We own and run the bolting stations in truck-axle and excavator plants, and we pay for their repairs ourselves. The big nuts now need an electric nutrunner spindle for fixtures, with a 1 1/2 inch square drive to ISO 1174-2 and its own torque measurement. It has to tighten and loosen at 1,900 N m, with the controller stopping it at 2,000 at most, and run nuts down at 47 rpm. Expect 2 seconds at full torque every 45 seconds. I want the final torque known within 3 %. We'd need about 150 a year.

Spindles stand side by side at 120 mm centres, with 110 mm free above each axis, 70 below and 600 behind the mounting face. The plate is 20 mm thick, with a 76 H7 bore, a 12 mm dowel hole 52 mm above centre, and M8 clearance holes 31 mm either side at 36 and 50 mm above, plus one 51 mm below. The square must reach at least 150 mm ahead of the mounting face. It must give way by at least 50 mm when a socket lands on a nut's corners, then come back by itself with a 2 kg socket, whichever way it points. Stay under 18 kg.

Our controllers stay: 400 V three-phase servo output at up to 30 A, a resolver input, and 12 V for electronics. One cable per spindle, leaving forwards or to either side as the station needs. The plants have oil mist and dust. Our fitters should be able to change the worn front end without unbolting the spindle, and swap a motor on the bench without touching the torque measurement. I'd like to build one for under 7,000 euros.

**Design reasoning**

## What one tightening asks

I size everything for 2,000 N m in both directions.

- **Plate:** if the screws gave no friction, the dowel would carry 2,000 / 0.052 = 38 kN, or 340 MPa of shear in a 12 mm pin. It is hardened, and the pilot takes the counterforce.
- **Heat:** 2 s in 45 s makes the mean heating torque √(2/45) = 0.21 of full torque.
- **Return:** pointing up, the drive must lift a 2 kg socket and a shaft of about 1.5 kg, 34 N.

## Staying inside 120 mm centres

| Choice | Taken | Weighed | Why it loses |
|---|---|---|---|
| Motor | in line, 60 across | folded back above the gears | with a 106 housing its top is 53 + 60 = 113 above the axis; 110 is free |
| Reduction | four planetary stages | three of 7.2:1 | in the same ring only three final planets fit, at 12.8 kN per mesh instead of 8.3 |
| Torque reading | gauges on a fixed tube | motor current | gear efficiency falling from 85 to 82 % is already a 3.5 % error |
| | | gauges on the shaft | signals must leave a part that turns and slides |
| Housing joints | dogs and union nuts | housings screwed together | 500 N m in both directions would unscrew one |
| | | a ring of M6 screws | outside the 93.8 ring root it makes about 118 across, 2 mm from the neighbour |

## From 17,600 to 47 rpm

The stages give 5.57 × 4.2 × 4 × 4 = 374.4. The final stage has module 1.5, with 20-tooth sun and planets in a 60-tooth ring. Four planets share 1,500 N m at the ring's 45 mm radius: 8.3 kN each. Their 47.8 mm faces run on three caged needle sets over 14 mm pins. The ring's root, an M98 thread behind it and the wall outside set the housing at 106.

Later housings step down to 80 and 60, which saves mass. The first two stages share one 64-tooth ring of module 0.7, so one broach cuts both. Inner carriers have the next sun cut on their nose. They have no bearings and centre on their planets.

| Axis | Needs | Has |
|---|---|---|
| Output, 1,900 N m | 1,900 / (374.4 × 0.85) = 5.97 N m of motor | 6 N m intermittent |
| Output, 2,000 N m | 6.3 N m | 7.2 N m peak |
| Heating | 6.3 × 0.21 = 1.3 N m | 1.5 N m continuous |
| Slide | 34 N | 60 N out, 94 N in |

The output hub runs in 61810 and 61811 bearings, 85.5 mm apart between centres. Its 50 mm outside over the 38 mm spline sees 122 MPa. The rotor runs in 6002 and 6001 bearings, the rear one preloaded by a wave washer.

## Reading torque where it leaves

Gears and motor hang on the flange by a tube 57 outside and 51 inside, so their whole reaction passes through it: 153 MPa of shear at 2,000 N m, and about 2 mV/V from four gauges. The barrel around it is fixed to the flange alone and stops 0.5 mm short of the gear housing. O-rings shut both its ends.

## A drive that gives way

The shaft slides 60 mm in the hub on an 8 × 32 × 38 spline. Fully out, 45 mm stays engaged. The spring, 1.6 mm wire in 68 coils, has about 0.57 N/mm; 105 mm of compression gives 60 N and 165 mm gives 94 N.

One tooth is cut away over the stroke. Its end meets a pin in a sliding ring, and the ring meets a rubber buffer in the collar. Over the 32 mm root and the 14.5 mm spring bore, 2,000 N m make 325 MPa of shear. The root fillets raise that to an estimated 440, so the roots are shot-peened. That is not enough: quenched and tempered 42CrMo4 bar over 40 mm yields at about 650 MPa, or 375 in shear. The shaft must get a stronger steel before release.

## Joints that cannot unscrew

Twenty dogs on the nose of the middle and of the input housing stand in the ring gear ahead. They carry 2,000 / 4 = 500 N m at the first joint and 125 at the second, or about 520 and 135 with the gears' losses. Union nuts only draw the joints together. Two tongues key the motor, and a sleeve with a right-hand and a left-hand thread pulls it in.

## Making 150 a year

Forgings and castings would need tools for every housing, so these are machined from bar. Five cover moulds at perhaps 10,000 euros each would add 110 euros per spindle over three years. The covers are therefore sintered.

| Pieces | Material | Process, and what it asks |
|---|---|---|
| Shaft, stop ring, output carrier, flange, housings, nuts, motor coupling | 42CrMo4; the shaft's is to be replaced by a stronger steel | turned and milled; blind splines need chip room for the shaper |
| Inner carriers, planets, rotor shaft, final pins | 16MnCr5 | turned, toothed parts hobbed, case-hardened, ground; necks let the hob run out |
| Torsion tube | stainless 420 | turned, hobbed, hardened, ground |
| Collar, swivel sleeve | stainless 303 | turned |
| Barrel, spring guide | C45 | milled; turned |
| Motor tube and plates | aluminium 6061-T6 | turned |
| Rear cap, tower head, connector plate, flange cap | aluminium 6061-T6 | milled, anodised |
| Hoods and ducts | PA12 | sintered from powder, painted |
| Board tray | S235 | laser cut |
| Transducer board | FR4 | etched, parts soldered on, lacquered with the plugs' contacts masked |
| Buffer; bung | NBR | laser cut; moulded |
| Spring; washers | spring steel | coiled; cut from strip |

Frameless motor, resolver, bearings, needle sets, smaller pins, seals, connector and gauges are bought.

## One cable out

The connector sits on a head that turns 300° on a hollow sleeve and is locked by a set screw. Motor, earth, temperature, resolver and board leads pass through the sleeve. The board's shielded cable runs forward under the covers, and a rubber bung closes the rear cap around it. The board sits 18 mm behind the flange, close to the gauges. The hoods let oil mist in, and on a bare board oil and dust could disturb the torque signal, so the board is lacquered and its two plugs are sealed with silicone. Motor and head each have an earth screw.

## Building and repairing

1. Gauge the tube, clamp it in the flange, then add barrel and gear housing.
2. Fit the output stage, then stages three, two and one with their housings and nuts.
3. Draw in the finished motor, plug in the tower's loom, and fit the rear cap.
4. Fit the board and seal its plugs, then fit covers and connector, then spring, shaft and collar.
5. Calibrate, and store the values on the board.

The collar stands 14.5 mm out of the 20 mm plate. With its cross screw out it unscrews, and shaft, stop and spring come out forwards. For a motor change the covers come off, the board is unplugged and the coupling sleeve is turned. The silicone on the board's signal plug is cut for this, and renewed afterwards. The torsion tube stays clamped.

## Check against the brief

| Target | Verdict |
|---|---|
| 1,900 N m, 2,000 at most, 47 rpm | speed met: 17,600 / 374.4 = 47 rpm; torque to be tested, since 5.97 of 6 N m leaves no reserve at 1,900 and rests on an assumed 85 % efficiency; the motor's peak could give 2,290, so the controller's stop at 2,000 must be proved too; the shaft needs its stronger steel first |
| 2 s in 45 s | to be tested: 1.3 of 1.5 N m at full torque, with the run-down not counted |
| Torque within 3 % | to be tested at calibration |
| 120 mm centres | met: 106 across |
| 110 above, 70 below | met: 97 and 60 |
| 600 behind | met: 525.5 with the outlet forwards, about 555 at its worst angle |
| Reach 150, give 50 | met: 167 and 60 |
| Return with 2 kg | to be tested: 60 N against 34 N, with spline friction not counted |
| Under 18 kg | met: about 17.1 kg |
| Plate and square drive | met: 76 g6 pilot, 13 long in the 20 plate; 12 dowel 52 above; M8 threads 31 either side at 36 and 50 above, and one 51 below; 38.1 square |
| 400 V, 30 A, one cable | met: about 23 A at motor peak; the board takes 12 V; open until the buyer answers: does the resolver input supply 7 V at 10 kHz, and can the controller read the motor's thermistor and the board's torque signal and memory? |
| Cable forwards or sideways | the head turns 150° either way; sideways, only about 55 mm remains to the next tower, so such stations need an angled plug, which isn't in the model yet; it must be chosen, and its fit there is to be tested |
| Oil mist and dust | to be tested in oil mist and dust before release: gears and gauges are sealed; the slide's spline is open at the collar and relies on its grease; the hoods are not, so the board under them relies on its lacquer and on the silicone round its two plugs; a motor change breaks one of these seals, which must be renewed |
| Front end changed in place; motor swapped alone | met; thread locker must be broken, and for the motor also the silicone on the board's signal plug |
| 7,000 euros | not costed: machining and bought parts must be priced for 150 a year before release; sintered covers, machined housings, the shared ring and bought motor parts serve it |

The weak spots are fatigue ones. The shaft's roots come first, and are to be tested in the stronger steel. The final planets' roots see an estimated 350 MPa, or 500 if they share unevenly. The output cage's webs see an estimated 330. All need an endurance test. There is no holding brake; the controller brakes the motor.

design.py (build123d, millimetres) builds the pieces and their assembly, and ends with product, the parts list, where each made piece names the folder of its shop programs. Its other words: bodies: what moves as one, the first standing still; joins: how the copies of a body hold; joints: a tree, each at 0 in the pose drawn; holds_by: the pair that keeps a setting, or hand, or load; stops: copies that meet at the end of a range; couples: gears, screws, belts and cables; springs: their two ends; cables: drawn only; order: each copy with the way it comes from, and how far; show: about six seconds of the product at work; stands: false if it is held, hung or bolted down; mounted: what a wall, door or bench holds; planet: wheels on a carrier; in_place: wound, tied or threaded where it sits; yearly: how many are made in a year; spec: the ratings, loads, sizes and flows of such a product; aside: pushed off its place meanwhile; drives: what moves each axis; tools: tool points with their payload. Part 1 of 3:

FILE: design.py
"""Fixtured inline nutrunner spindle, 1,900 N m: brushless motor, four planetary stages, reaction torque transducer, sprung square drive."""

from dataclasses import dataclass
from math import acos, atan2, cos, degrees, hypot, pi, radians, sin, sqrt, tan

from build123d import *


FORE, AFT, UP, DOWN, NEAR, FAR = (-1, 0, 0), (1, 0, 0), (0, 0, 1), (0, 0, -1), (0, -1, 0), (0, 1, 0)
PITCH = {2.5: 0.45, 3: 0.5, 4: 0.7, 5: 0.8, 8: 1.25}  # ISO 261 coarse threads
FINE = 1  # pitch of all turned threads
DRILL_POINT = 118


def polar(r, angle):
    return r * cos(radians(angle)), r * sin(radians(angle))


def thread(male, d, x0, x1, left=False):
    return {"male": male, "d": d, "pitch": FINE, "left": left, "from": [x0, 0, 0], "to": [x1, 0, 0]}


@dataclass
class Round:
    """A shape turned about X. Steps run aft from start: (diameter, up to x), or (diameter, up to x, diameter there) for a cone."""

    start: float
    outside: list
    inside: list = ()
    grooves: list = ()  # outside: (root diameter, from x, width)
    necks: list = ()  # the same, with round corners
    recesses: list = ()  # inside
    threads: list = ()
    edge: float = 0.5  # lead-in chamfer

    @property
    def end(self):
        return self.outside[-1][1]

    def line(self, outer):
        """(x, radius) along the outside or the bore, with a chamfer on each proud corner."""
        steps, way = (self.outside, 1) if outer else (self.inside or [(0, self.end)], -1)
        radii = [(s[0] / 2, (s[2] if len(s) > 2 else s[0]) / 2) for s in steps]
        points, x = [], self.start
        for k, (r0, r1) in enumerate(radii):
            to = steps[k][1]
            before = way * (r0 - radii[k - 1][1]) if k else r0
            after = way * (r1 - radii[k + 1][0]) if k + 1 < len(steps) else r1
            c0, c1 = (min(self.edge, round(0.4 * rise, 1)) if rise > 0.4 and r0 == r1 > 0 else 0 for rise in (before, after))
            points += [(x, r0 - way * c0), (x + c0, r0), (to - c1, r1), (to, r1 - way * c1)]
            x = to
        return list(dict.fromkeys(points))


@dataclass
class Drilling:
    """A hole: "plain", "reamed" or "tapped". A blind one ends in the drill's point; sink is its countersink's diameter."""

    at: tuple
    along: tuple
    d: float
    depth: float
    kind: str = "plain"
    blind: bool = False
    sink: float = 0

    @property
    def core(self):
        return round({"plain": self.d, "reamed": round(self.d) - (0.25 if self.d > 13 else 0.2), "tapped": self.d - PITCH.get(self.d, FINE)}[self.kind], 2)

    @property
    def core_depth(self):
        return self.depth + self.blind * {"plain": 0, "reamed": 0.6, "tapped": 2 * PITCH.get(self.d, FINE)}[self.kind]

    def seat(self, lift=0):
        return Plane(Vector(self.at) - Vector(self.along) * lift, z_dir=-Vector(self.along)).location

    def thread(self):
        return {"male": False, "d": self.d, "pitch": PITCH.get(self.d, FINE), "from": self.at, "to": Vector(self.at) + Vector(self.along) * self.depth}


def radial(x, across, angles, *hole, **more):
    return [Drilling((x, *polar(across / 2, a)), (0, *polar(-1, a)), *hole, **more) for a in angles]


@dataclass
class Teeth:
    """Involute teeth. For inner teeth the outline is that of their spaces."""

    module: float
    count: int
    pressure: float
    inner: bool = False
    backlash: float = 0.05

    @property
    def tip(self):
        return round(self.module * (self.count + (-1.6 if self.inner else 2)), 1)

    @property
    def root(self):
        return self.module * (self.count + (2.5 if self.inner else -2.5))

    @property
    def base(self):
        return self.module * self.count / 2 * cos(radians(self.pressure))

    def half(self, r):
        """Half the angle of a tooth at radius r."""
        pressure, roll = radians(self.pressure), acos(min(self.base / r, 1))
        thick = pi / 2 + self.backlash / self.module * (1 if self.inner else -1)
        return degrees(thick / self.count + tan(pressure) - pressure - tan(roll) + roll)

    def flank(self, steps=2):
        """(radius, half angle of the tooth) from the inside outward."""
        low, high = (self.tip / 2 - 0.2, self.root / 2) if self.inner else (self.root / 2, self.tip / 2 + 0.1 * self.module)
        foot = self.base if self.base > low + 0.1 else low
        return [(r, self.half(r)) for r in [low] * (foot > low) + [foot + (high - foot) * k / steps for k in range(steps + 1)]]


@dataclass
class Stage:
    """A planetary stage with a fixed ring. x is where its cage's windows begin."""

    name: str
    x: float
    module: float
    counts: tuple  # sun, planet, ring
    planets: int
    face: float
    cage: float
    cheeks: tuple  # front, rear
    sun_bore: float
    window: tuple  # width, corner radius
    pin: tuple  # diameter, length
    needles: tuple  # outside and width of a caged set, and the sets in a planet

    def __post_init__(self):
        self.sun, self.planet = (Teeth(self.module, count, PRESSURE) for count in self.counts[:2])
        self.ring = Teeth(self.module, self.counts[2], PRESSURE, inner=True)
        self.ratio = 1 + self.ring.count / self.sun.count
        self.orbit = self.module * (self.sun.count + self.planet.count) / 2
        self.angles = [360 * k / self.planets for k in range(self.planets)]
        self.gap = self.face + 2 * SHIM_T
        self.length = self.gap + self.cheeks[1]
        self.floor = round(self.sun_bore / 2 * cos(pi / self.planets) - 0.5, 1)
        self.race = self.needles[0] + RACE_PLAY
        self.rows = self.needles[2]
        self.blank = Round(0, [(self.planet.tip, self.face - END_FLOAT)], [(self.race, self.face - END_FLOAT)], edge=0.3)


@dataclass
class Hood:
    """A section of the wiring cover. Its lines are (x, height over the axis)."""

    x: float
    roof: list
    skirt: list
    halves: tuple  # half width at the skirt and at the roof
    facets: list  # top and bottom of a crease, and the top of the mouth that the side narrows to
    mouths: list  # x, and the height of the duct's lower edge
    posts: list  # x, y, foot, screw seat
    saddles: list  # diameter, from x, to x of what lies under it
    crown: float = 0


# ---- Stations along the axis, from the flange's front face
AXIS = 60
TIP_X, COLLAR_X, BARREL_X, GEAR_X, MIDDLE_X, INPUT_X, COUPLING_X, MOTOR_X, CAP_X, END_X = -167, -34.5, 20.5, 60, 169.5, 236, 287, 312, 497.5, 525.5
BARREL_D, GEAR_D, MIDDLE_D, MOTOR_D = 80, 106, 80, 60
STROKE = 60

# ---- Fits, grooves and washers
SLIP, EASY, TIGHT, END_FLOAT = 0.03, 0.1, 0.03, 0.2
SHAFT_FIT, BORE_FIT = 0.01, 0.02  # interference of k5 shafts and P7 bores
SEAT_PLAY, RACE_PLAY = 0.02, 0.02  # H7 seats of the outer rings; F6 bores of the planets, which run on h6 pins with 0.02 to 0.04 of play
RELIEF, RECESS, NECK_R = 1.6, (0.4, 2), 2  # thread run-outs: outside; inside, over the thread's diameter and wide
CORD, GLAND_DEPTH, GLAND_W = 1, 0.8, 1.3  # O-rings are squeezed by a fifth
SHIM_T, SHIM_RIM = 1, 3  # DIN 988 shim rings beside the planets
STRIP_T = 0.8  # hard strip between the stages

# ---- Gear train: 5.57 x 4.2 x 4 x 4 = 374.4, so 17,600 rpm give 47 rpm and, at 85 %, 6.3 N m give 2,000 N m
# No planet's rim is under 1.2 tooth depths; at 2,000 N m the final planets' roots bear 350 MPa, or 500 with uneven sharing
PRESSURE = 25
FIRST = Stage("First", 277, 0.7, (14, 25, 64), planets=3, face=10, cage=43.4, cheeks=(4, 4), sun_bore=12, window=(20.5, 2.7), pin=(6, 20), needles=(9, 10, 1))
SECOND = Stage("Second", 232, 0.7, (20, 22, 64), planets=4, face=22, cage=43.4, cheeks=(4, 4), sun_bore=16.5, window=(18.5, 2.7), pin=(6, 32), needles=(9, 10, 2))
THIRD = Stage("Third", 178, 1, (20, 20, 60), planets=4, face=32, cage=58.1, cheeks=(6, 5), sun_bore=23, window=(24, 3.2), pin=(8, 45), needles=(11, 10, 3))
FINAL = Stage("Final", 102, 1.5, (20, 20, 60), planets=4, face=48, cage=86, cheeks=(13, 9), sun_bore=40, window=(36, 4.2), pin=(14, 69), needles=(18, 15, 3))
STAGES = (FINAL, THIRD, SECOND, FIRST)

# ---- Bearings: bore, outside, width, outside of the inner ring. All have C3 play, and only their inner rings are tight;
# the output's outer rings are set with a retaining compound of medium strength
NOSE_BEARING, NOSE_BEARING_X = (50, 65, 7, 55), -5.5  # 61810
MAIN_BEARING, MAIN_BEARING_X = (55, 72, 9, 61), 79  # 61811
DRIVE_BEARING, DRIVE_BEARING_X = (15, 32, 9, 20.4), 305  # 6002
TAIL_BEARING, TAIL_BEARING_X = (12, 28, 8, 17.1), 478  # 6001
NOSE_SEAT, MAIN_SEAT, DRIVE_SEAT, TAIL_SEAT = (b[0] + SHAFT_FIT for b in (NOSE_BEARING, MAIN_BEARING, DRIVE_BEARING, TAIL_BEARING))
NOSE_BORE, MAIN_BORE, DRIVE_BORE, TAIL_BORE = (b[1] + SEAT_PLAY for b in (NOSE_BEARING, MAIN_BEARING, DRIVE_BEARING, TAIL_BEARING))
BALL_GAP = 0.3
SEAL_X, SEAL_W = -12.8, 4
WAVE_T, WAVE_FITTED, TAIL_FLOAT = 0.3, 1, 0.6  # wave washers are 2.5 high when free

# ---- Output shaft; origin at the square's tip
SQUARE, SQUARE_L, SQUARE_R, SHOULDER_D, SHOULDER_R = 38.1, 39, 2, 49, 3  # ISO 1174-2 drive square, 1 1/2 inch
SPLINES, SPLINE_MINOR, SPLINE_MAJOR, SPLINE_W, SPLINE_PLAY = 8, 32, 38, 6, 0.1  # ISO 14, 8 x 32 x 38, centred on its outside and packed with MoS2 grease
SPLINE_ROOT, SPLINE_FILLET, SPLINE_FULL, RUN_OUT_R = SPLINE_MINOR / 2, 1.5, 76, 60  # the roots bear 440 MPa of shear at 2,000 N m, and are shot-peened
HUB_BORE = 34.5  # it clears the roots' fillets
SHAFT_L, SPRING_BORE, SPRING_DEPTH = 202, 14.5, 135  # at full stroke the end lands on the spring guide
STOP_FLAT, STOP_SCREW_X, STOP_SCREW_D = 16, -29.5, 3
STOP_PIN_X, STOP_PIN_D, STOP_PIN_L = -14.7, 4, 18
CUT_AWAY = (STOP_SCREW_X - TIP_X - STOP_SCREW_D / 2 - STROKE - 0.5, STOP_PIN_X - TIP_X + STOP_PIN_D / 2)
CENTRE_D, CENTRE_DEPTH = 4, 3.46
SHAFT = Round(0, [(37.5, 2.5, SHOULDER_D), (SHOULDER_D, 46.5), (SHOULDER_D, 48.5, SPLINE_MAJOR - 0.06), (SPLINE_MAJOR - 0.06, SHAFT_L)],
              [(0, SHAFT_L - SPRING_DEPTH), (SPRING_BORE, SHAFT_L)], edge=1)
SOCKET_PIN_HOLE = Drilling((22.5, -SQUARE / 2, 0), FAR, 8, SQUARE)

# ---- Outward stop: the top tooth meets a pin in a sliding ring, and the ring a rubber buffer in the collar. A snap-out of 7 J gives 6.5 kN
HUB_X, HUB_THREAD, HUB_MOUTH = -17, 50, (45, 5.7)
STOP_RIM, BUFFER, BUFFER_SQUEEZE = (48.6, 2), (39.5, 47.5, 6), 0.2
STOP_RING = Round(-STOP_RIM[1], [(STOP_RIM[0], 0), (HUB_MOUTH[0] - 2 * EASY, HUB_MOUTH[1] - END_FLOAT)], [(HUB_BORE, HUB_MOUTH[1] - END_FLOAT)], edge=0.3)
STOP_RING_HOLE = Drilling((STOP_PIN_X - HUB_X, -17, STOP_FLAT + STOP_PIN_D / 2 + 0.1), FAR, STOP_PIN_D + 0.02, 34, "reamed")

# ---- Collar; origin at its front face. It screws onto the hub, and its cross screw, lying on the shaft's flat, keeps it from turning back
COLLAR_D, COLLAR_L, COLLAR_R = 54, 22, 3
COLLAR_WALL, COLLAR_THREAD_X = HUB_X - STOP_RIM[1] - BUFFER[2] + BUFFER_SQUEEZE - COLLAR_X, HUB_X - COLLAR_X
COLLAR = Round(0, [(COLLAR_D, COLLAR_L)], [(38.3, COLLAR_WALL), (HUB_THREAD, COLLAR_L)], recesses=[(HUB_THREAD + RECESS[0], COLLAR_WALL, COLLAR_THREAD_X - COLLAR_WALL)],
               threads=[thread(False, HUB_THREAD, COLLAR_THREAD_X, COLLAR_L)], edge=0.3)
STOP_AT, STOP_SEAT, STOP_THREAD = (STOP_SCREW_X - COLLAR_X, STOP_FLAT + STOP_SCREW_D / 2 + 0.1), 14, 16.5
STOP_HOLES = [Drilling((STOP_AT[0], -23, STOP_AT[1]), FAR, 6, 23 - STOP_SEAT), Drilling((STOP_AT[0], -STOP_SEAT, STOP_AT[1]), FAR, 3.2, STOP_SEAT),
              Drilling((STOP_AT[0], 23, STOP_AT[1]), NEAR, 4, 23 - STOP_THREAD), Drilling((STOP_AT[0], STOP_THREAD, STOP_AT[1]), NEAR, STOP_SCREW_D, STOP_THREAD, "tapped")]

# ---- Output carrier, spring and guide; origin at the front of the windows
NOSE_X, GUIDE_X, GUIDE_T, GUIDE_ROD = HUB_X - FINAL.x, TIP_X + SHAFT_L + STROKE, 4, (8, 70)
HUB_SPLINE, REAR_CHEEK_D = (NOSE_X + HUB_MOUTH[1], GUIDE_X - FINAL.x), 81
WEB_TAPER = (FINAL.gap - 9, FINAL.gap + 1)  # the cage narrows to its rear cheek by a cone, which ends past the roots of the webs
HUB_CLIP, GUIDE_CLIP, TAIL_CLIP, SWIVEL_CLIP = (47, 55, 2), (35, 42.5, 1.75), (23.6, 29.4, 1.2), (17, 21.8, 1.2)  # DIN 471 and 472: inside, outside, thickness
GUIDE_GROOVE = GUIDE_X + GUIDE_T - 0.1 - FINAL.x
GUIDE_BORE, GUIDE_LEAD_IN, GUIDE_SEAL_X = 39, 1.4, 1.7  # the guide's O-ring passes the circlip's groove untouched, and enters its bore by a cone
OUTPUT_CARRIER = Round(NOSE_X, [(HUB_THREAD, HUB_SPLINE[0] - RELIEF), (HUB_THREAD, HUB_SPLINE[0], NOSE_SEAT), (NOSE_SEAT, MAIN_BEARING_X - FINAL.x),
                                (MAIN_SEAT, MAIN_BEARING_X + MAIN_BEARING[2] - FINAL.x), (60, -FINAL.cheeks[0]),
                                (FINAL.cage, WEB_TAPER[0]), (FINAL.cage, WEB_TAPER[1], REAR_CHEEK_D), (REAR_CHEEK_D, FINAL.length)],
                       [(HUB_MOUTH[0], HUB_SPLINE[0]), (HUB_BORE, HUB_SPLINE[1]), (GUIDE_BORE, GUIDE_GROOVE - GUIDE_LEAD_IN), (GUIDE_BORE, GUIDE_GROOVE, FINAL.sun_bore), (FINAL.sun_bore, FINAL.length)],
                       grooves=[(HUB_THREAD - RELIEF, HUB_SPLINE[0] - RELIEF, RELIEF), (HUB_CLIP[0], NOSE_BEARING_X - END_FLOAT - 2.05 - FINAL.x, 2.15)],
                       recesses=[(GUIDE_CLIP[1], GUIDE_GROOVE, 1.85)], threads=[thread(True, HUB_THREAD, NOSE_X, HUB_SPLINE[0] - RELIEF)], edge=0.3)
# The final pins are stepped, so that their race passes the rear cheek untouched; they are bored to vent their blind seats, and tapped for a puller
PIN_HEAD_D, PIN_RACE_L, PIN_VENT = FINAL.pin[0] + EASY, FINAL.pin[1] - FINAL.cheeks[1], 5
FINAL_PIN = Round(0, [(FINAL.pin[0], PIN_RACE_L), (FINAL.pin[0], PIN_RACE_L + 1, PIN_HEAD_D), (PIN_HEAD_D, FINAL.pin[1])], [(PIN_VENT, FINAL.pin[1])])
PULLER_TAP = Drilling((FINAL_PIN.end, 0, 0), FORE, 6, 8, "tapped")
SPRING_WIRE, SPRING_D, SPRING_COILS, SPRING_FREE = 1.6, 13.6, 68, 300  # 60 N out, 94 N in, with 21 left between the coils
SPRING_X = TIP_X + SHAFT_L - SPRING_DEPTH
SPRING_FITTED = GUIDE_X - SPRING_X
GUIDE_L = FINAL.x - GUIDE_X - STRIP_T - END_FLOAT
SPRING_GUIDE = Round(0, [(GUIDE_BORE - EASY, GUIDE_T), (24, GUIDE_L)], [(GUIDE_ROD[0] - TIGHT, GUIDE_L)],
                     grooves=[(GUIDE_BORE - 2 * GLAND_DEPTH, GUIDE_SEAL_X - GLAND_W / 2, GLAND_W)], edge=0.3)


# ---- Inner carriers: a cage with the next stage's sun on its nose; the neck clears a hob of 30 (38 at module 1.5)
# The suns are hobbed with a crown and a lead correction for the wind-up of sun and cage, and are drawn straight
def carrier_blank(stage, driven, neck):
    start = driven.x - stage.x
    return Round(start, [(driven.sun.tip, -stage.cheeks[0]), (stage.cage, stage.length)], [(0, -STRIP_T - END_FLOAT), (stage.sun_bore, stage.length)],
                 necks=[(neck, start + driven.gap, -stage.cheeks[0] - start - driven.gap)], edge=0.3)


THIRD_CARRIER, SECOND_CARRIER, FIRST_CARRIER = carrier_blank(THIRD, FINAL, 24), carrier_blank(SECOND, THIRD, 15.5), carrier_blank(FIRST, SECOND, 10.5)

# ---- Torsion tube and ring nuts; origin in the middle. 153 MPa of shear at 2,000 N m gives 2 mV/V
TUBE_SPLINE, SOCKET_SPLINE = Teeth(1, 62, 20, backlash=0.02), Teeth(1, 62, 20, inner=True, backlash=0.02)
TUBE_X = (BARREL_X + GEAR_X) / 2
GAUGE_D, TUBE_BORE, TUBE_PILOT, NUT_THREAD, NUT_D, NUT_T = 57, 51, 58, 56, 62.5, 5
SOCKET_DEPTH, WEB_T, CHIP_ROOM = 10.5, 3, (65, 3)  # the sockets are blind: the gear shaper's cutter runs out in the chip room
GAUGE_HALF, SPLINE_HALF = 17.5, GEAR_X + SOCKET_DEPTH - TUBE_X
PILOT_HALF, TUBE_HALF = SPLINE_HALF + WEB_T - 0.5, SPLINE_HALF + WEB_T + NUT_T
TORSION_TUBE = Round(-TUBE_HALF, [(NUT_THREAD, -PILOT_HALF), (TUBE_PILOT - SLIP, -SPLINE_HALF), (TUBE_SPLINE.tip, SPLINE_HALF), (TUBE_PILOT - SLIP, PILOT_HALF), (NUT_THREAD, TUBE_HALF)],
                     [(TUBE_BORE, TUBE_HALF)], grooves=[(NUT_THREAD - RELIEF, x, RELIEF) for x in (-PILOT_HALF - RELIEF, PILOT_HALF)], necks=[(GAUGE_D, -GAUGE_HALF, 2 * GAUGE_HALF)],
                     threads=[thread(True, NUT_THREAD, -TUBE_HALF, -PILOT_HALF - RELIEF), thread(True, NUT_THREAD, PILOT_HALF + RELIEF, TUBE_HALF)], edge=0.3)
RING_NUT = Round(0, [(NUT_D, NUT_T)], [(NUT_THREAD, NUT_T)], threads=[thread(False, NUT_THREAD, 0, NUT_T)], edge=0.3)
NUT_NOTCHES, NOTCH_D, NOTCH_ORBIT = 6, 6, 33
GAUGE_L, GAUGE_ARC, GAUGE_T, GAUGE_ANGLES, TERMINAL_T = 10, 12, 0.3, (45, 135, 225, 315), 1
COAT_FROM, COAT_TO, COAT_T = -14, 9, 2  # silicone over the gauges, their leads and the terminal
# An O-ring at each end shuts the gauges' room. The rear spigot clears the barrel, and its O-ring passes under 1 N m round the tube
BARREL_BORE, BARREL_SPIGOT, SPIGOT_CLEAR, BARREL_CORD, BARREL_GLAND = 72, 4, 0.5, 1.5, (69.6, 2)

# ---- Flange and its cap; origin on the mounting face
PILOT_D, PILOT_L = 76 - 0.02, 13  # 76 g6, for the H7 bore of the fixture's plate
HEAD_R, CAP_R, LUG_R, LUG_ROOT = 65, 79, 9, 35
FRONT_SEAL_X, REAR_SEAL_X = BARREL_X + BARREL_SPIGOT / 2, GEAR_X - BARREL_SPIGOT / 2
FLANGE = Round(-PILOT_L, [(PILOT_D, 0), (BARREL_D, BARREL_X), (BARREL_BORE - EASY, BARREL_X + BARREL_SPIGOT)],
               [(NOSE_BORE, NOSE_BEARING_X + NOSE_BEARING[2]), (NUT_D + 0.5, BARREL_X - SOCKET_DEPTH - WEB_T), (TUBE_PILOT, BARREL_X - SOCKET_DEPTH), (SOCKET_SPLINE.tip, BARREL_X + BARREL_SPIGOT)],
               grooves=[(BARREL_GLAND[0], FRONT_SEAL_X - BARREL_GLAND[1] / 2, BARREL_GLAND[1])], recesses=[(CHIP_ROOM[0], BARREL_X - SOCKET_DEPTH, CHIP_ROOM[1])], edge=0.3)
MOUNT_HOLES = [Drilling((0, y, z), AFT, 8, BARREL_X, "tapped") for y, z in ((-31, 50), (-31, 36), (31, 36), (31, 50), (0, LUG_R - AXIS))]
DOWEL_D, DOWEL_L = 12, 30
DOWEL_HOLE = Drilling((0, 0, 52), AFT, DOWEL_D - TIGHT, BARREL_X, "reamed")
BARREL_SCREWS = [(-11, 46), (11, 46)]
BARREL_TAPS = [Drilling((BARREL_X, y, z), FORE, 4, 8, "tapped", True) for y, z in BARREL_SCREWS]
CAP_SCREW_X, CAP_SCREW_Y, CAP_SCREW_SEAT = 11, 22, 71.5
CAP_TAPS = [Drilling((CAP_SCREW_X, y, sqrt(HEAD_R**2 - y**2)), DOWN, 3, 7, "tapped", True) for y in (-CAP_SCREW_Y, CAP_SCREW_Y)]
CAP_COUNTERBORES = [Drilling((*h.at[:2], CAP_R), DOWN, 6, CAP_R - CAP_SCREW_SEAT) for h in CAP_TAPS]
CAP_HOLES = [Drilling((*h.at[:2], CAP_SCREW_SEAT), DOWN, 3.4, 12) for h in CAP_TAPS]

# ---- Barrel, tray and board: they hang on the flange alone, so no torque passes round the tube; origin on the flange's rear face
BARREL_L, BLOCK_W, BLOCK_TOP, BARREL_SEAT = GEAR_X - BARREL_X - 0.5, 34, 54, 34
BARREL_COUNTERBORES = [Drilling((BARREL_L, y, z), FORE, 8, BARREL_L - BARREL_SEAT) for y, z in BARREL_SCREWS]
BARREL_HOLES = [Drilling((BARREL_SEAT, y, z), FORE, 4.5, BARREL_SEAT) for y, z in BARREL_SCREWS]
LEAD_HOLE = Drilling((10, 0, BLOCK_TOP), DOWN, 10, 19)  # the bridge's plug passes it
GROMMET_BORE, GROMMET_RIM, GROMMET_L = 1.5, 13, 22
TRAY_TAPS = [Drilling((x, 0, BLOCK_TOP), DOWN, 4, 8, "tapped", True) for x in (22, 33)]
TRAY_FROM, TRAY_TO, TRAY_W, TRAY_T, TRAY_R = 0.5, 68, 33, 4, 3
BOARD_X, BOARD_L, BOARD_W, BOARD_T, BOARD_R, SPACER_H = 38, 40, 30, 1.6, 2, 3
BOARD_SCREWS, BOARD_HOLE = [(-15.5, -10.5), (15.5, 10.5)], 3.2
BOARD_Z = BLOCK_TOP + TRAY_T + SPACER_H
PLUG_X, PLUG_L, PLUG_H, PLUG_PITCH = 17, 6, 4.3, 1.25  # JST GH, side entry

# ---- Wiring cover: three hoods and two ducts
HOOD_WALL, HOOD_EDGE, MOUTH_HALF, MOUTH_DEPTH, MOUTH_PLAY, POST_D, POST_Y = 2, 1.5, 14, 4, 0.4, 9, 8
DUCT_HALVES, DUCT_H, DUCT_WALL, SHORT_DUCT_Z, LONG_DUCT_Z = (14.5, 12.5), 18.3, 1.5, 53.4, 28.7
FRONT_HOOD = Hood(BARREL_X, [(0.2, CAP_R + 0.1), (66, CAP_R + 0.1), (86, 73)], [(0.2, 50.5), (8, 50.5), (8, 51.3), (17, 51.3), (17, 50.5), (69.5, 50.5), (86, 53.4)],
                  (19.5, 18.5), facets=[((68.5, 77), (77.5, 50.5), (86, 73))],
                  mouths=[(86, SHORT_DUCT_Z)], posts=[(x, 12, BLOCK_TOP + TRAY_T, 74.5) for x in (5.5, 63)], saddles=[(GEAR_D + 1.4, BARREL_L - 0.2, 87)], crown=CAP_R)
MIDDLE_HOOD = Hood(126, [(0, 75), (44, 75), (140.5, 52.5), (176.5, 52.5)], [(0, 51.5), (46, 51.5), (68, 38), (123, 38), (141.5, 26.3), (176.5, 26.3)], (20, 18.5),
                   facets=[((11, 75), (5, 51.5), (0, 75)), ((166.5, 52.5), (175.5, 26.3), (176.5, 52.5))], mouths=[(0, SHORT_DUCT_Z), (176.5, LONG_DUCT_Z)],
                   posts=[(28.5, POST_Y, 51, 69.2), (144, POST_Y, 26.5, 45.7)], saddles=[(GEAR_D, -1, 44), (MOTOR_D, 138, 178)])
REAR_HOOD = Hood(448, [(0, 48.1), (11, 48.7), (38, 48.7)], [(0, 27), (5, 24.5), (45.6, 24.5)], (19.5, 18), facets=[((11, 48.7), (5, 24.5), (0, 48))],
                 mouths=[(0, LONG_DUCT_Z)], posts=[(22, POST_Y, 26.5, 45.5)], saddles=[(MOTOR_D, -1, 48)])
SHORT_DUCT_X, LONG_DUCT_X = (hood.x + hood.roof[-1][0] - MOUTH_DEPTH + MOUTH_PLAY for hood in (FRONT_HOOD, MIDDLE_HOOD))
SHORT_DUCT_L, LONG_DUCT_L = (hood.x + MOUTH_DEPTH - MOUTH_PLAY - x for hood, x in ((MIDDLE_HOOD, SHORT_DUCT_X), (REAR_HOOD, LONG_DUCT_X)))
FOOT_INSET, FOOT_T, FOOT_RISE, FOOT_GAP = 7, 3, 2, 6  # the ducts' saddles, parted to drop over the cable
TRAY_TOP = BLOCK_TOP + TRAY_T
TRAY_HOLES = [Drilling((h.at[0], 0, TRAY_TOP), DOWN, 4.5, TRAY_T, sink=9.2) for h in TRAY_TAPS]
BOARD_TAPS = [Drilling((BOARD_X + x, y, TRAY_TOP), DOWN, 3, TRAY_T, "tapped") for x, y in BOARD_SCREWS]
FRONT_HOOD_TAPS = [Drilling((x, side * y, TRAY_TOP), DOWN, 3, TRAY_T, "tapped") for x, y, *_ in FRONT_HOOD.posts for side in (-1, 1)]


def hood_taps(hood, post, origin, across, blind):
    x = hood.x + hood.posts[post][0] - origin
    return [Drilling((x, y, sqrt(across**2 / 4 - y**2)), DOWN, 3, 4, "tapped", blind) for y in (-POST_Y, POST_Y)]


def gland(pilot, x):
    return pilot - 2 * GLAND_DEPTH, x - GLAND_W / 2, GLAND_W


def run_out(d, x):
    return d + RECESS[0], x, RECESS[1]


# ---- Housings and their nuts
# No housing turns on a thread. Dogs on its nose stand in the ring gear ahead, carry the reaction both ways (520 and 135 N m) and set its angle;
# a union nut draws it home. Flats and hood screws are clocked from the teeth, and no hole breaks into a sealed bore
GEAR_L, MIDDLE_L, INPUT_L, COUPLING_L, MOTOR_L, CAP_L = MIDDLE_X - GEAR_X, INPUT_X - MIDDLE_X, COUPLING_X - INPUT_X, MOTOR_X - COUPLING_X, CAP_X - MOTOR_X, END_X - CAP_X
DOGS, DOG_L, DOG_PLAY, DOG_TIP, DOG_FOOT, DOG_FILLET = 20, 4, 0.04, 0.3, 1.1, 1.6  # tip and foot stand so far under the ring's root and tip
SEAM, SLIT_W = 0.3, 1.6  # gaps beside the nuts
MAIN_THREAD, MAIN_THREAD_L, MAIN_PILOT, MAIN_SHOULDER, MAIN_FLANGE, MAIN_NECK = 98, 6.5, 96, -13, -9.5, (88, -4)
INPUT_THREAD, INPUT_THREAD_L, INPUT_PILOT, INPUT_SHOULDER, INPUT_FLANGE = 72, 7, 65, -14, 12
MAIN_SPIGOT, INPUT_SPIGOT = MAIN_PILOT - 2 * SLIP, INPUT_PILOT - 2 * SLIP  # they and their bores are ground after the teeth are hardened
MAIN_SEAL_X, INPUT_SEAL_X = (MAIN_SHOULDER + MAIN_FLANGE) / 2, 3
# The motor's 7 N m pass by two tongues. A coupling with a right-hand and a left-hand thread draws the faces together, on the pilot of the motor's front plate
COUPLING_THREAD, BUTT_X, BUTT_D, BUTT_L, PLATE_PILOT, TONGUE_W, TONGUE_L = 54, 298, 52.6, 3.2, 48, 10, 2.8
BULKHEAD = MAIN_BEARING_X + MAIN_BEARING[2] - GEAR_X
FINAL_RING, THIRD_RING = (FINAL.x - 1 - GEAR_X, GEAR_L + MAIN_SHOULDER), (THIRD.x - 3 - MIDDLE_X, MIDDLE_L + INPUT_SHOULDER)
INPUT_RING = (SECOND.x - 3 - INPUT_X, FIRST.x + FIRST.gap + 2 - INPUT_X)  # one ring serves the first two stages
MAIN_MOUTH, BUTT = GEAR_L - MAIN_THREAD_L - RECESS[1], BUTT_X - INPUT_X
GEAR_HOUSING = Round(-BARREL_SPIGOT, [(BARREL_BORE - SPIGOT_CLEAR, 0), (GEAR_D - 2.4, 1.2, GEAR_D), (GEAR_D, GEAR_L)],
                     [(SOCKET_SPLINE.tip, SOCKET_DEPTH), (TUBE_PILOT, SOCKET_DEPTH + WEB_T), (68, MAIN_BEARING_X - GEAR_X), (MAIN_BORE, BULKHEAD),
                      (FINAL.ring.tip, FINAL_RING[1]), (MAIN_PILOT, MAIN_MOUTH), (MAIN_THREAD, GEAR_L)],
                     grooves=[(BARREL_GLAND[0], REAR_SEAL_X - GEAR_X - BARREL_GLAND[1] / 2, BARREL_GLAND[1])],
                     recesses=[(CHIP_ROOM[0], SOCKET_DEPTH - CHIP_ROOM[1], CHIP_ROOM[1]), (95, BULKHEAD, FINAL_RING[0] - BULKHEAD), run_out(MAIN_THREAD, MAIN_MOUTH)],
                     threads=[thread(False, MAIN_THREAD, GEAR_L - MAIN_THREAD_L, GEAR_L)], edge=0.4)
MIDDLE_HOUSING = Round(MAIN_SHOULDER - DOG_L, [(FINAL.ring.root - 2 * DOG_TIP, MAIN_SHOULDER), (MAIN_SPIGOT, MAIN_FLANGE), MAIN_NECK, (MIDDLE_D, MIDDLE_L - SEAM), (INPUT_THREAD, MIDDLE_L + INPUT_THREAD_L)],
                       [(REAR_CHEEK_D + 1, FINAL.x + FINAL.length + 0.5 - MIDDLE_X), (64, THIRD_RING[0]), (THIRD.ring.tip, THIRD_RING[1]), (INPUT_PILOT, MIDDLE_L + INPUT_THREAD_L)],
                       grooves=[gland(MAIN_PILOT, MAIN_SEAL_X), (INPUT_THREAD - RELIEF, MIDDLE_L - SEAM, RELIEF)],
                       threads=[thread(True, INPUT_THREAD, MIDDLE_L - SEAM + RELIEF, MIDDLE_L + INPUT_THREAD_L)], edge=0.3)
MAIN_NUT = Round(MAIN_FLANGE, [(MAIN_PILOT - 0.4, -MAIN_THREAD_L), (MAIN_THREAD, SLIT_W), (105, 3.5), (105, 14, 92)], [(MAIN_NECK[0] + 0.4, MAIN_NECK[1] + 0.5), (MIDDLE_D + 2 * EASY, 14)],
                 grooves=[(87, 0, SLIT_W)], threads=[thread(True, MAIN_THREAD, -MAIN_THREAD_L, 0)], edge=0.3)
INPUT_HOUSING = Round(INPUT_SHOULDER - DOG_L, [(THIRD.ring.root - 2 * DOG_TIP, INPUT_SHOULDER), (INPUT_SPIGOT, INPUT_FLANGE), (MOTOR_D, INPUT_L), (COUPLING_THREAD, BUTT - BUTT_L), (BUTT_D, BUTT + TONGUE_L)],
                      [(PLATE_PILOT, INPUT_RING[0]), (SECOND.ring.tip, INPUT_RING[1]), (PLATE_PILOT, BUTT), (PLATE_PILOT + 1, BUTT + TONGUE_L)],
                      grooves=[gland(INPUT_PILOT, INPUT_SEAL_X), (COUPLING_THREAD - RELIEF, INPUT_L, RELIEF)], threads=[thread(True, COUPLING_THREAD, INPUT_L + RELIEF, BUTT - BUTT_L)], edge=0.3)
INPUT_NUT = Round(0, [(81.5, 9), (MIDDLE_D, 13), (MIDDLE_D, 25.5, 65)], [(INPUT_THREAD, INPUT_THREAD_L + RECESS[1]), (INPUT_PILOT + 1, INPUT_FLANGE), (MOTOR_D + 2 * EASY, 25.5)],
                  recesses=[run_out(INPUT_THREAD, INPUT_THREAD_L)], threads=[thread(False, INPUT_THREAD, 0, INPUT_THREAD_L)], edge=0.3)
COUPLING_MIDDLE, COUPLING_MOUTH = BUTT_X - COUPLING_X, 19.6
MOTOR_COUPLING = Round(SEAM, [(MOTOR_D, COUPLING_L - SEAM)], [(COUPLING_THREAD, COUPLING_MOUTH), (COUPLING_THREAD + RECESS[0], COUPLING_L - SEAM)],
                       recesses=[run_out(COUPLING_THREAD, COUPLING_MIDDLE - RECESS[1] / 2)],
                       threads=[thread(False, COUPLING_THREAD, SEAM, COUPLING_MIDDLE - RECESS[1] / 2), thread(False, COUPLING_THREAD, COUPLING_MIDDLE + RECESS[1] / 2, COUPLING_MOUTH, left=True)], edge=0.3)
# Spanner flats: across, from x, to x; and holes for a pin spanner
GEAR_FLATS, MAIN_FLATS, INPUT_FLATS, MOTOR_FLATS = (89, 0, 10), (89, SLIT_W, MAIN_NUT.end), (71, 10.5, INPUT_NUT.end), (57, 4, 17)
PIN_ANGLES, SCREW_ANGLES = (60, 180, 300), (30, 150, 270)
INPUT_PIN_HOLES, COUPLING_PIN_HOLES = radial(38, MOTOR_D, PIN_ANGLES, 3, 3, blind=True), radial(21.6, MOTOR_D, PIN_ANGLES, 3, 3)
GEAR_HOOD_TAPS, INPUT_HOOD_TAPS = hood_taps(MIDDLE_HOOD, 0, GEAR_X, GEAR_D, True), hood_taps(MIDDLE_HOOD, 1, INPUT_X, MOTOR_D, True)
MOTOR_HOOD_TAPS = hood_taps(REAR_HOOD, 0, MOTOR_X, MOTOR_D, False)
LARGE_WASHER, SMALL_WASHER = (32, THIRD.ring.tip - 0.4), (20, PLATE_PILOT - 0.6)  # they cover the ends of the planets' pins
DISC_HOLE, DISC_PLAY = 4, 0.3

# ---- Motor
STATOR_X, STATOR_D, STATOR_L, STATOR_BORE, WINDING_D, WINDING_L = 346, 54, 120, 31, 42, 8  # the end windings' sizes are over their potting, which insulates them from tube and rear plate
MAGNET_D, MAGNET_BORE = 30, 18
RESOLVER_X, RESOLVER_D, RESOLVER_L, RESOLVER_GAP, RESOLVER_BORE = 491, 37, 16, (20, 20.6), 9.52  # size 15 frameless resolver
BOND = 0.06
FRONT_PLATE_X, PLATE_SEAL_X, PLATE_HEAD, PLATE_THREAD = FIRST.x + FIRST.length + END_FLOAT + STRIP_T, 1.8, 12, 45
FRONT_PLATE_L = DRIVE_BEARING_X + DRIVE_BEARING[2] - FRONT_PLATE_X
TUBE_NOSE, PLATE_SEAT, PLATE_REACH = BUTT_X - MOTOR_X, FRONT_PLATE_X + PLATE_HEAD - MOTOR_X, FRONT_PLATE_X + FRONT_PLATE_L + 0.5 - MOTOR_X
MOTOR_TUBE = Round(TUBE_NOSE, [(BUTT_D, TUBE_NOSE + BUTT_L), (COUPLING_THREAD, 0), (MOTOR_D, MOTOR_L)],
                   [(PLATE_PILOT, PLATE_SEAT), (PLATE_THREAD, PLATE_REACH + RECESS[1]), (43.5, STATOR_X - MOTOR_X), (STATOR_D, MOTOR_L)], grooves=[(COUPLING_THREAD - RELIEF, -RELIEF, RELIEF)],
                   recesses=[run_out(PLATE_THREAD, PLATE_REACH)],
                   threads=[thread(True, COUPLING_THREAD, TUBE_NOSE + BUTT_L, -RELIEF, left=True), thread(False, PLATE_THREAD, PLATE_SEAT, PLATE_REACH)], edge=0.3)
SLOT_W, SLOT_L = TONGUE_W + EASY, TONGUE_L + END_FLOAT
FRONT_PLATE = Round(0, [(PLATE_PILOT - SLIP, PLATE_HEAD), (PLATE_THREAD, FRONT_PLATE_L)],
                    [(17, 7), (28, DRIVE_BEARING_X - FRONT_PLATE_X), (DRIVE_BORE, FRONT_PLATE_L)], grooves=[gland(PLATE_PILOT, PLATE_SEAL_X), (PLATE_THREAD - RELIEF, PLATE_HEAD, RELIEF)],
                    threads=[thread(True, PLATE_THREAD, PLATE_HEAD + RELIEF, FRONT_PLATE_L)], edge=0.3)
SPANNER_HOLES = [Drilling((0, y, 0), AFT, 4, 3, blind=True) for y in (-14, 14)]
REAR_PLATE_X, TUBE_SCREW_X, REAR_SCREW_X, SINK_3 = 472, 477.5, 504, 7.1
RESOLVER_PROUD = 0.15  # so that the clamp washers bear on the resolver
REAR_PLATE_L = RESOLVER_X + RESOLVER_L - RESOLVER_PROUD - REAR_PLATE_X
REAR_PLATE = Round(0, [(STATOR_D - EASY, REAR_PLATE_L)], [(WINDING_D + 2, 3), (TAIL_BORE, TAIL_BEARING_X + TAIL_BEARING[2] + WAVE_FITTED - REAR_PLATE_X),
                                                          (22, RESOLVER_X - REAR_PLATE_X), (RESOLVER_D, REAR_PLATE_L)], recesses=[(TAIL_CLIP[1], TAIL_BEARING_X - TAIL_FLOAT - REAR_PLATE_X - 1.3, 1.3)], edge=0.3)
WIRE_WAY_W, WIRE_WAY_FLOOR = 14, 19.5
MOTOR_SOCKET, RESOLVER_SOCKET, SOCKET_WALL = (13.5, 5.2, 9), (10, 4, 5), 0.7  # wide, high, long; each plug stands out as far again
MOTOR_SOCKET_X, RESOLVER_SOCKET_AT = 482, (2, 10.5)
TUBE_HOLES = radial(TUBE_SCREW_X - MOTOR_X, MOTOR_D, SCREW_ANGLES, 3.4, 3.2, sink=SINK_3)
PLATE_TAPS = radial(TUBE_SCREW_X - REAR_PLATE_X, STATOR_D, SCREW_ANGLES, 3, 6.5, "tapped", True) + radial(REAR_SCREW_X - REAR_PLATE_X, STATOR_D, SCREW_ANGLES, 3, 8.8, "tapped")
CLAMP_TAPS = [Drilling((REAR_PLATE_L, *polar(21, a)), FORE, 3, 7, "tapped", True) for a in (0, 120, 240)]
EARTH_TAP = Drilling((REAR_PLATE_L, *polar(22.5, 52)), FORE, 3, 7, "tapped", True)
ROTOR_X, PINION_L, PINION_NECK = FIRST.x + END_FLOAT, FIRST.gap - 2 * END_FLOAT, 7.5  # the first sun is cut on the rotor's shaft
ROTOR_STEPS = [(FIRST.sun.tip, DRIVE_BEARING_X - 2), (DRIVE_SEAT, DRIVE_BEARING_X + DRIVE_BEARING[2]), (20, STATOR_X), (MAGNET_BORE - BOND, STATOR_X + STATOR_L + 2), (16, TAIL_BEARING_X),
               (TAIL_SEAT, RESOLVER_X), (RESOLVER_BORE - 0.02, RESOLVER_X + RESOLVER_L - 2), (8, RESOLVER_X + RESOLVER_L + 11)]
TAIL_THREAD = (ROTOR_STEPS[-2][1] + RELIEF - ROTOR_X, ROTOR_STEPS[-1][1] - ROTOR_X)
ROTOR_SHAFT = Round(0, [(d, x - ROTOR_X) for d, x in ROTOR_STEPS], grooves=[(8 - RELIEF, TAIL_THREAD[0] - RELIEF, RELIEF)],
                    necks=[(PINION_NECK, PINION_L, ROTOR_STEPS[0][1] - ROTOR_X - PINION_L)], threads=[thread(True, 8, *TAIL_THREAD)], edge=0.3)

# ---- Rear cap and cable outlet; the head's origin is the middle of the swivel
TOWER_HALF, SWIVEL_X, SWIVEL_Z, TOWER_EDGE = 18.5, 506.5, 49, 1
CAP_BROW, CAP_KNEE, CAP_DEPTH, SADDLE_D = -11.2, 13.5, 24, MOTOR_D + 0.4
CAP_ROOM = (33, 40, 4.2)  # width, roof, corner radius
# A rubber bung shuts the room's mouth round the board's cable. It is bedded in sealant, as are the cap's joint face and the connector plate
BUNG_RIM, BUNG_SEAT, BUNG_END, BUNG_STEP, BUNG_SQUEEZE, CABLE_D, CABLE_Z = 1, -3, -0.5, 37, 0.25, 3, 32.3
SLEEVE_D, SLEEVE_THREAD, SLEEVE_BORE, SLEEVE_GRIP, SWIVEL_RANGE = 18, 16, 12.5, 12, 300
SLEEVE_CLIP = SWIVEL_Z - CAP_ROOM[1] + WAVE_FITTED
SLEEVE_END, SLEEVE_SEAL = SLEEVE_CLIP + SWIVEL_CLIP[2] + 2, 1.8
SWIVEL_SLEEVE = Round(-SLEEVE_GRIP, [(SLEEVE_THREAD, 0), (SLEEVE_D - 0.05, SLEEVE_END)], [(SLEEVE_BORE, SLEEVE_END)],
                      grooves=[(SLEEVE_THREAD - RELIEF, -RELIEF, RELIEF), gland(SLEEVE_D, SLEEVE_SEAL), (SWIVEL_CLIP[0], SLEEVE_CLIP - 0.1, 1.3)],
                      threads=[thread(True, SLEEVE_THREAD, -SLEEVE_GRIP, -RELIEF)], edge=0.3)
STOP_ORBIT, STOP_ANGLE, STOP_PIN, STOP_GROOVE = 14, 45, (5, 10), (5.3, 4.4)
SLEEVE_HOLE = Drilling((SWIVEL_X - CAP_X, 0, SWIVEL_Z), DOWN, SLEEVE_D, SWIVEL_Z - CAP_ROOM[1], "reamed", sink=SLEEVE_D + 1)
STOP_PIN_HOLE = Drilling(tuple(Vector(SLEEVE_HOLE.at) + polar(STOP_ORBIT, STOP_ANGLE)), DOWN, STOP_PIN[0] - BORE_FIT, 6, "reamed", True)
SWIVEL_LOCK = Drilling((CAP_L, 0, CAP_ROOM[1] + 3.7), FORE, 4, 10.3, "tapped")  # its screw clamps the sleeve
REAR_CAP_HOLES = [hole for angles, rise in ((SCREW_ANGLES[:2], 3.2), (SCREW_ANGLES[2:], 0))  # the upper countersinks run out in the tower's flanks
                  for hole in radial(REAR_SCREW_X - CAP_X, MOTOR_D + 2 * rise, angles, 3.4, 3.2 + rise, sink=SINK_3 + 2 * rise)]
OUTLET_TILT, OUTLET_AT, OUTLET_BORE, OUTLET_DEPTH = 5, (-18, 0, 29.3), 26, 27
OUTLET = Pos(OUTLET_AT) * Rot(0, OUTLET_TILT, 0)
PLATE_T, PLATE_DROP, PLATE_R = 3, 29, 2
PLATE_SCREWS = [*(polar(16, a) for a in (45, 135, 225, 315)), (-12, -23), (12, -23)]
PLATE_HOLES = [Drilling((-PLATE_T, y, z), AFT, 2.7, PLATE_T) for y, z in PLATE_SCREWS]
OUTLET_WAY = (cos(radians(OUTLET_TILT)), 0, -sin(radians(OUTLET_TILT)))
HEAD_TAPS = [Drilling(tuple((OUTLET * Pos(0, y, z)).position), OUTLET_WAY, 2.5, 6.3, "tapped", True) for y, z in PLATE_SCREWS]
SLEEVE_TAP = Drilling((0, 0, 0), UP, SLEEVE_THREAD, SLEEVE_GRIP + 2, "tapped")
LEAD_WAY = Drilling((0, 0, 0), UP, SLEEVE_TAP.core, 20)
HEAD_EARTH_TAP = Drilling(tuple((OUTLET * Pos(OUTLET_DEPTH, 0, 6)).position), OUTLET_WAY, 3, 6.3, "tapped", True)
# The four screws round the connector pass its flange, so its keyed insert can't turn; its shell goes on over their heads
CONNECTOR_FLANGE_T, CONNECTOR_TAIL, SHELL_THREAD, SHELL_FROM, SHELL_TO = 1.5, 25, 26, -15, -7.2
CONNECTOR = Round(SHELL_FROM, [(SHELL_THREAD, SHELL_TO), (27.2, -PLATE_T - CONNECTOR_FLANGE_T), (2 * TOWER_HALF, -PLATE_T), (CONNECTOR_TAIL, 4)],
                  threads=[thread(True, SHELL_THREAD, SHELL_FROM, SHELL_TO)], edge=0.2)
CONNECTOR_SHELL = Round(-29, [(31.5, -18), (33.5, -16.5), (32, -15.5), (33.5, -12), (30.5, -9.5), (35, SHELL_TO)], [(28, SHELL_FROM), (SHELL_THREAD, SHELL_TO)],
                        threads=[thread(False, SHELL_THREAD, SHELL_FROM, SHELL_TO)], edge=0.3)
CONNECTOR_HOLES, LOWER_HOLES = PLATE_HOLES[:4], PLATE_HOLES[4:]
CONTACTS = [(4, 2, 4), (14, 1, 10)]  # count, diameter, radius of their circle: power and earth, signals

STANDS, HANGS = (Align.CENTER, Align.CENTER, Align.MIN), (Align.CENTER, Align.CENTER, Align.MAX)


# ---- Sketches and features that several pieces share
def half_section(shape):
    with BuildSketch() as half:
        Polygon(*shape.line(False), *shape.line(True)[::-1], align=None)
        for d, x, width in shape.grooves:
            with Locations((x, d / 2)):
                Rectangle(width, GEAR_D, align=Align.MIN, mode=Mode.SUBTRACT)
        for d, x, width in shape.necks:
            with Locations((x, d / 2)):
                RectangleRounded(width, GEAR_D, NECK_R, align=Align.MIN, mode=Mode.SUBTRACT)
        for d, x, width in shape.recesses:
            with Locations((x, 0)):
                Rectangle(width, d / 2, align=Align.MIN, mode=Mode.SUBTRACT)
    return half.sketch


# Each flank is one arc, and the roots have no fillet
def tooth_spaces(teeth, x):
    """What the hob or the broach takes away, across the axis at x."""
    turn = 0 if teeth.inner else 180 / teeth.count
    left, right = ([polar(r, turn + side * (half - turn)) for r, half in teeth.flank()] for side in (-1, 1))
    with BuildSketch() as space:
        with BuildLine():
            ThreePointArc(*left[-3:])
            ThreePointArc(*right[-3:])
            ThreePointArc(left[-1], polar(teeth.flank()[-1][0], turn), right[-1])
            Polyline(*left[-3::-1], *right[:-2])
        make_face()
    with BuildSketch(Plane.YZ.offset(x)) as spaces, PolarLocations(0, teeth.count):
        add(space.sketch)
    return spaces.sketch


def cut_teeth(teeth, x0, x1):
    extrude(tooth_spaces(teeth, x0), x1 - x0, dir=AFT, mode=Mode.SUBTRACT)


def dog_outline(teeth, x):
    """Dogs that fill every third space of a ring gear, across the axis at x."""
    foot = teeth.tip / 2 - DOG_FOOT
    radii = (foot, (foot + teeth.root / 2) / 2, teeth.root / 2)
    with BuildSketch(Plane.YZ.offset(x)) as outline:
        with BuildLine():
            for k in range(DOGS):
                rise, fall, following = ([polar(r, 360 * n / DOGS + side * (teeth.half(r) - degrees(DOG_PLAY / r))) for r in radii] for n, side in ((k, -1), (k, 1), (k + 1, -1)))
                ThreePointArc(*rise)
                Line(rise[-1], fall[-1])
                ThreePointArc(*fall)
                RadiusArc(fall[0], following[0], -foot)
        make_face()
        fillet([v for v in outline.vertices() if hypot(v.X, v.Y) < radii[1]], DOG_FILLET)
    return outline.sketch


def cut_dogs(teeth, x):
    dogs = dog_outline(teeth, x)
    with BuildSketch(Plane.YZ.offset(x)) as around:
        Circle(teeth.root)
    extrude(around.sketch - dogs, DOG_L, dir=AFT, mode=Mode.SUBTRACT)


def cut_holes(holes):
    for hole in holes:
        with Locations(hole.seat(1.5)):
            Cylinder(hole.d / 2, hole.depth + 1.5, align=HANGS, mode=Mode.SUBTRACT)
        if hole.sink:
            with Locations(hole.seat(0.05)):
                Cone(0, hole.sink / 2 + 0.05, hole.sink / 2 + 0.05, align=HANGS, mode=Mode.SUBTRACT)
        if hole.blind:
            with Locations(hole.seat(-hole.core_depth)):
                Cylinder(hole.core / 2, hole.core_depth, align=STANDS, mode=Mode.SUBTRACT)
                Cone(0, hole.core / 2, hole.core / 2 / tan(radians(DRILL_POINT / 2)), align=HANGS, mode=Mode.SUBTRACT)


def cut_flats(across, x0, x1):
    with Locations(*[((x0 + x1) / 2, side * (across + GEAR_D) / 2, 0) for side in (-1, 1)]):
        Box(x1 - x0, GEAR_D, GEAR_D, mode=Mode.SUBTRACT)


def cut_bore(d, x0, x1):
    with Locations(Plane.YZ.offset(x0)):
        Cylinder(d / 2, x1 - x0, align=STANDS, mode=Mode.SUBTRACT)


def window_outline(stage, angle):
    with BuildSketch(Plane((stage.gap / 2, *polar(stage.floor, angle)), AFT, (0, *polar(1, angle)))) as window:
        RectangleRounded(stage.gap, *stage.window)
    return window.sketch


def pin_holes(stage):
    """The seats of the planets' pins, which are pressed in flush; the final stage's are blind and stepped."""
    steps = [(stage.pin[0], stage.pin[1] + 1), (PIN_HEAD_D, stage.cheeks[1] + 1)] if stage is FINAL else [stage.pin]
    return [Drilling((stage.length, *polar(stage.orbit, a)), FORE, d - BORE_FIT, depth) for d, depth in steps for a in stage.angles]


def cut_cage(stage):
    for angle in stage.angles:
        extrude(window_outline(stage, angle), stage.cage / 2, mode=Mode.SUBTRACT)
    cut_holes(pin_holes(stage))


# ---- Output
def spline_gap():
    """The gap between two of the shaft's teeth, standing upright: (across, high) of its corners."""
    lean = radians(180 / SPLINES)
    half = [(z * tan(lean) - (SPLINE_W - SPLINE_PLAY) / 2 / cos(lean), z) for z in (SPLINE_ROOT, SPLINE_MAJOR / 2 + 1)]
    return half + [(-y, z) for y, z in half[::-1]]

def spline_flute():
    with BuildPart() as flute:
        with BuildSketch(Plane.YZ.offset(SPLINE_FULL)) as gap:
            Polygon(*spline_gap(), align=None)
            fillet(gap.vertices().group_by(Axis.Y)[0], SPLINE_FILLET)
        extrude(amount=SHAFT_L, dir=AFT)
        revolve(gap.sketch, Axis((SPLINE_FULL, 0, SPLINE_ROOT + RUN_OUT_R), FAR), 21)
    return flute.part


def make_output_shaft():
    flute = spline_flute()
    with BuildPart() as shaft:
        revolve(half_section(SHAFT), Axis.X)
        fillet(shaft.edges().filter_by(GeomType.CIRCLE).sort_by_distance((SHAFT.outside[2][1], SPLINE_MAJOR / 2, 0))[0], SHOULDER_R)
        with BuildSketch(*[Plane.XZ.rotated((90 * k, 0, 0)) for k in range(4)]):
            with Locations((SQUARE_L, SQUARE / 2)):
                RectangleRounded(2 * SQUARE_L, SQUARE, SQUARE_R, align=(Align.MAX, Align.MIN))
        extrude(amount=SQUARE, both=True, mode=Mode.SUBTRACT)
        with Locations(*[Rot((k + 0.5) * 360 / SPLINES, 0, 0) for k in range(SPLINES)]):
            add(flute, mode=Mode.SUBTRACT)
        with BuildSketch(Plane.XZ), Locations((CUT_AWAY[0], STOP_FLAT)):  # the top tooth is cut away over the stroke
            RectangleRounded(CUT_AWAY[1] - CUT_AWAY[0], SPLINE_MAJOR, SQUARE_R, align=Align.MIN)
        extrude(amount=SPLINE_MAJOR / 2, both=True, mode=Mode.SUBTRACT)
        with Locations(Plane.YZ):
            Cone(CENTRE_D / 2, 0, CENTRE_DEPTH, align=STANDS, mode=Mode.SUBTRACT)
        cut_holes([SOCKET_PIN_HOLE])
    return shaft.part


def make_collar():
    with BuildPart() as collar:
        with BuildSketch():
            add(half_section(COLLAR))
            RectangleRounded(2 * COLLAR_L, COLLAR_D, COLLAR_R, align=(Align.MIN, Align.CENTER), mode=Mode.INTERSECT)
        revolve(axis=Axis.X)
        cut_holes(STOP_HOLES)
    return collar.part


def hub_spline():
    """The outline of the hub's broach."""
    points = []
    for k in range(SPLINES):
        low, high = (degrees(atan2(SPLINE_W, sqrt(d**2 - SPLINE_W**2))) for d in (SPLINE_MINOR - 1, SPLINE_MAJOR))
        corners = [(SPLINE_MINOR - 1, -low), *((SPLINE_MAJOR, high * f) for f in (-1, -0.5, 0, 0.5, 1)), (SPLINE_MINOR - 1, low)]
        points += [polar(d / 2, 360 * k / SPLINES + a) for d, a in corners]
    return points


def cut_spline(x0, x1):
    with BuildSketch(Plane.YZ.offset(x0)) as outline:
        Polygon(*hub_spline(), align=None)
    extrude(outline.sketch, x1 - x0, dir=AFT, mode=Mode.SUBTRACT)


def make_stop_ring():
    with BuildPart() as stop:
        revolve(half_section(STOP_RING), Axis.X)
        cut_spline(STOP_RING.start, STOP_RING.end)
        cut_holes([STOP_RING_HOLE])
    return stop.part


def make_stop_buffer():
    return ring(*BUFFER)


def make_output_carrier():
    with BuildPart() as carrier:
        revolve(half_section(OUTPUT_CARRIER), Axis.X)
        cut_spline(*HUB_SPLINE)
        cut_cage(FINAL)
    return carrier.part


def make_final_pin():
    with BuildPart() as pin:
        revolve(half_section(FINAL_PIN), Axis.X)
        cut_holes([PULLER_TAP])
    return pin.part


def make_spring_guide():
    with BuildPart() as guide:
        revolve(half_section(SPRING_GUIDE), Axis.X)
    return guide.part


def make_spring():
    return ring(SPRING_D - 2 * SPRING_WIRE, SPRING_D, SPRING_FITTED)


# ---- Flange and transducer
def tangent_point(point, centre, radius):
    """Where a line that comes down from point, on the right, touches the circle."""
    dy, dz = point[0] - centre[0], point[1] - centre[1]
    y, z = polar(radius, degrees(atan2(dz, dy) - acos(radius / hypot(dy, dz))))
    return centre[0] + y, centre[1] + z


def flange_outline():
    half = BARREL_D / 2
    shoulder, root = (half, sqrt(HEAD_R**2 - half**2)), polar(half, LUG_ROOT - 90)
    toe = tangent_point(root, (0, LUG_R - AXIS), LUG_R)
    with BuildSketch(Plane.YZ) as outline:
        with BuildLine():
            Line(shoulder, (half, 0))
            RadiusArc((half, 0), root, half)
            Line(root, toe)
            mirror(about=Plane.YZ)
            ThreePointArc(shoulder, (0, HEAD_R), (-half, shoulder[1]))
            ThreePointArc(toe, (0, -AXIS), (-toe[0], toe[1]))
        make_face()
        fillet(outline.vertices().group_by(Axis.Y)[1], LUG_R)
    return outline.sketch


def make_flange():
    with BuildPart() as flange:
        extrude(flange_outline(), BARREL_X, dir=AFT)
        cut_bore(BARREL_BORE - 2, 0, BARREL_X)
        revolve(half_section(Round(FLANGE.start, [(PILOT_D, 1), FLANGE.outside[-1]], FLANGE.inside, FLANGE.grooves, recesses=FLANGE.recesses, edge=FLANGE.edge)), Axis.X)
        cut_teeth(SOCKET_SPLINE, BARREL_X - SOCKET_DEPTH + 1, FLANGE.end)
        cut_holes([*MOUNT_HOLES, DOWEL_HOLE, *BARREL_TAPS, *CAP_TAPS])
    return flange.part


def flange_cap_outline():
    with BuildSketch(Plane.YZ) as outline:
        Circle(CAP_R)
        Circle(HEAD_R, mode=Mode.SUBTRACT)
        Rectangle(BARREL_D, 2 * CAP_R, align=(Align.CENTER, Align.MIN), mode=Mode.INTERSECT)
    return outline.sketch


def make_flange_cap():
    with BuildPart() as cap:
        extrude(flange_cap_outline(), BARREL_X, dir=AFT)
        cut_holes(CAP_COUNTERBORES + CAP_HOLES)
    return cap.part


def make_torsion_tube():
    with BuildPart() as tube:
        revolve(half_section(TORSION_TUBE), Axis.X)
        cut_teeth(TUBE_SPLINE, -SPLINE_HALF, -GAUGE_HALF + 1)
        cut_teeth(TUBE_SPLINE, GAUGE_HALF - 1, SPLINE_HALF)
    return tube.part


def make_ring_nut():
    with BuildPart() as nut:
        revolve(half_section(RING_NUT), Axis.X)
        with BuildSketch(Plane.YZ), PolarLocations(NOTCH_ORBIT, NUT_NOTCHES):
            Circle(NOTCH_D / 2)
        extrude(amount=NUT_T, mode=Mode.SUBTRACT)
    return nut.part


def barrel_outline():
    with BuildSketch(Plane.YZ) as outline:
        Circle(BARREL_D / 2)
        Rectangle(BLOCK_W, BLOCK_TOP, align=(Align.CENTER, Align.MIN))
        fillet(outline.vertices().group_by(Axis.Y)[-2], 4.2)  # the cutter's radius
    return outline.sketch


def make_barrel():
    with BuildPart() as barrel:
        extrude(barrel_outline(), BARREL_L, dir=AFT)
        cut_bore(BARREL_BORE, 0, BARREL_L)
        chamfer(barrel.edges(Select.LAST).filter_by(GeomType.CIRCLE), 0.5)
        cut_holes([*BARREL_COUNTERBORES, *BARREL_HOLES, LEAD_HOLE, *TRAY_TAPS])
    return barrel.part


def tray_outline():
    with BuildSketch(Plane.XY.offset(BLOCK_TOP)) as outline:
        with Locations((TRAY_FROM, 0)):
            RectangleRounded(TRAY_TO - TRAY_FROM, TRAY_W, TRAY_R, align=(Align.MIN, Align.CENTER))
    return outline.sketch
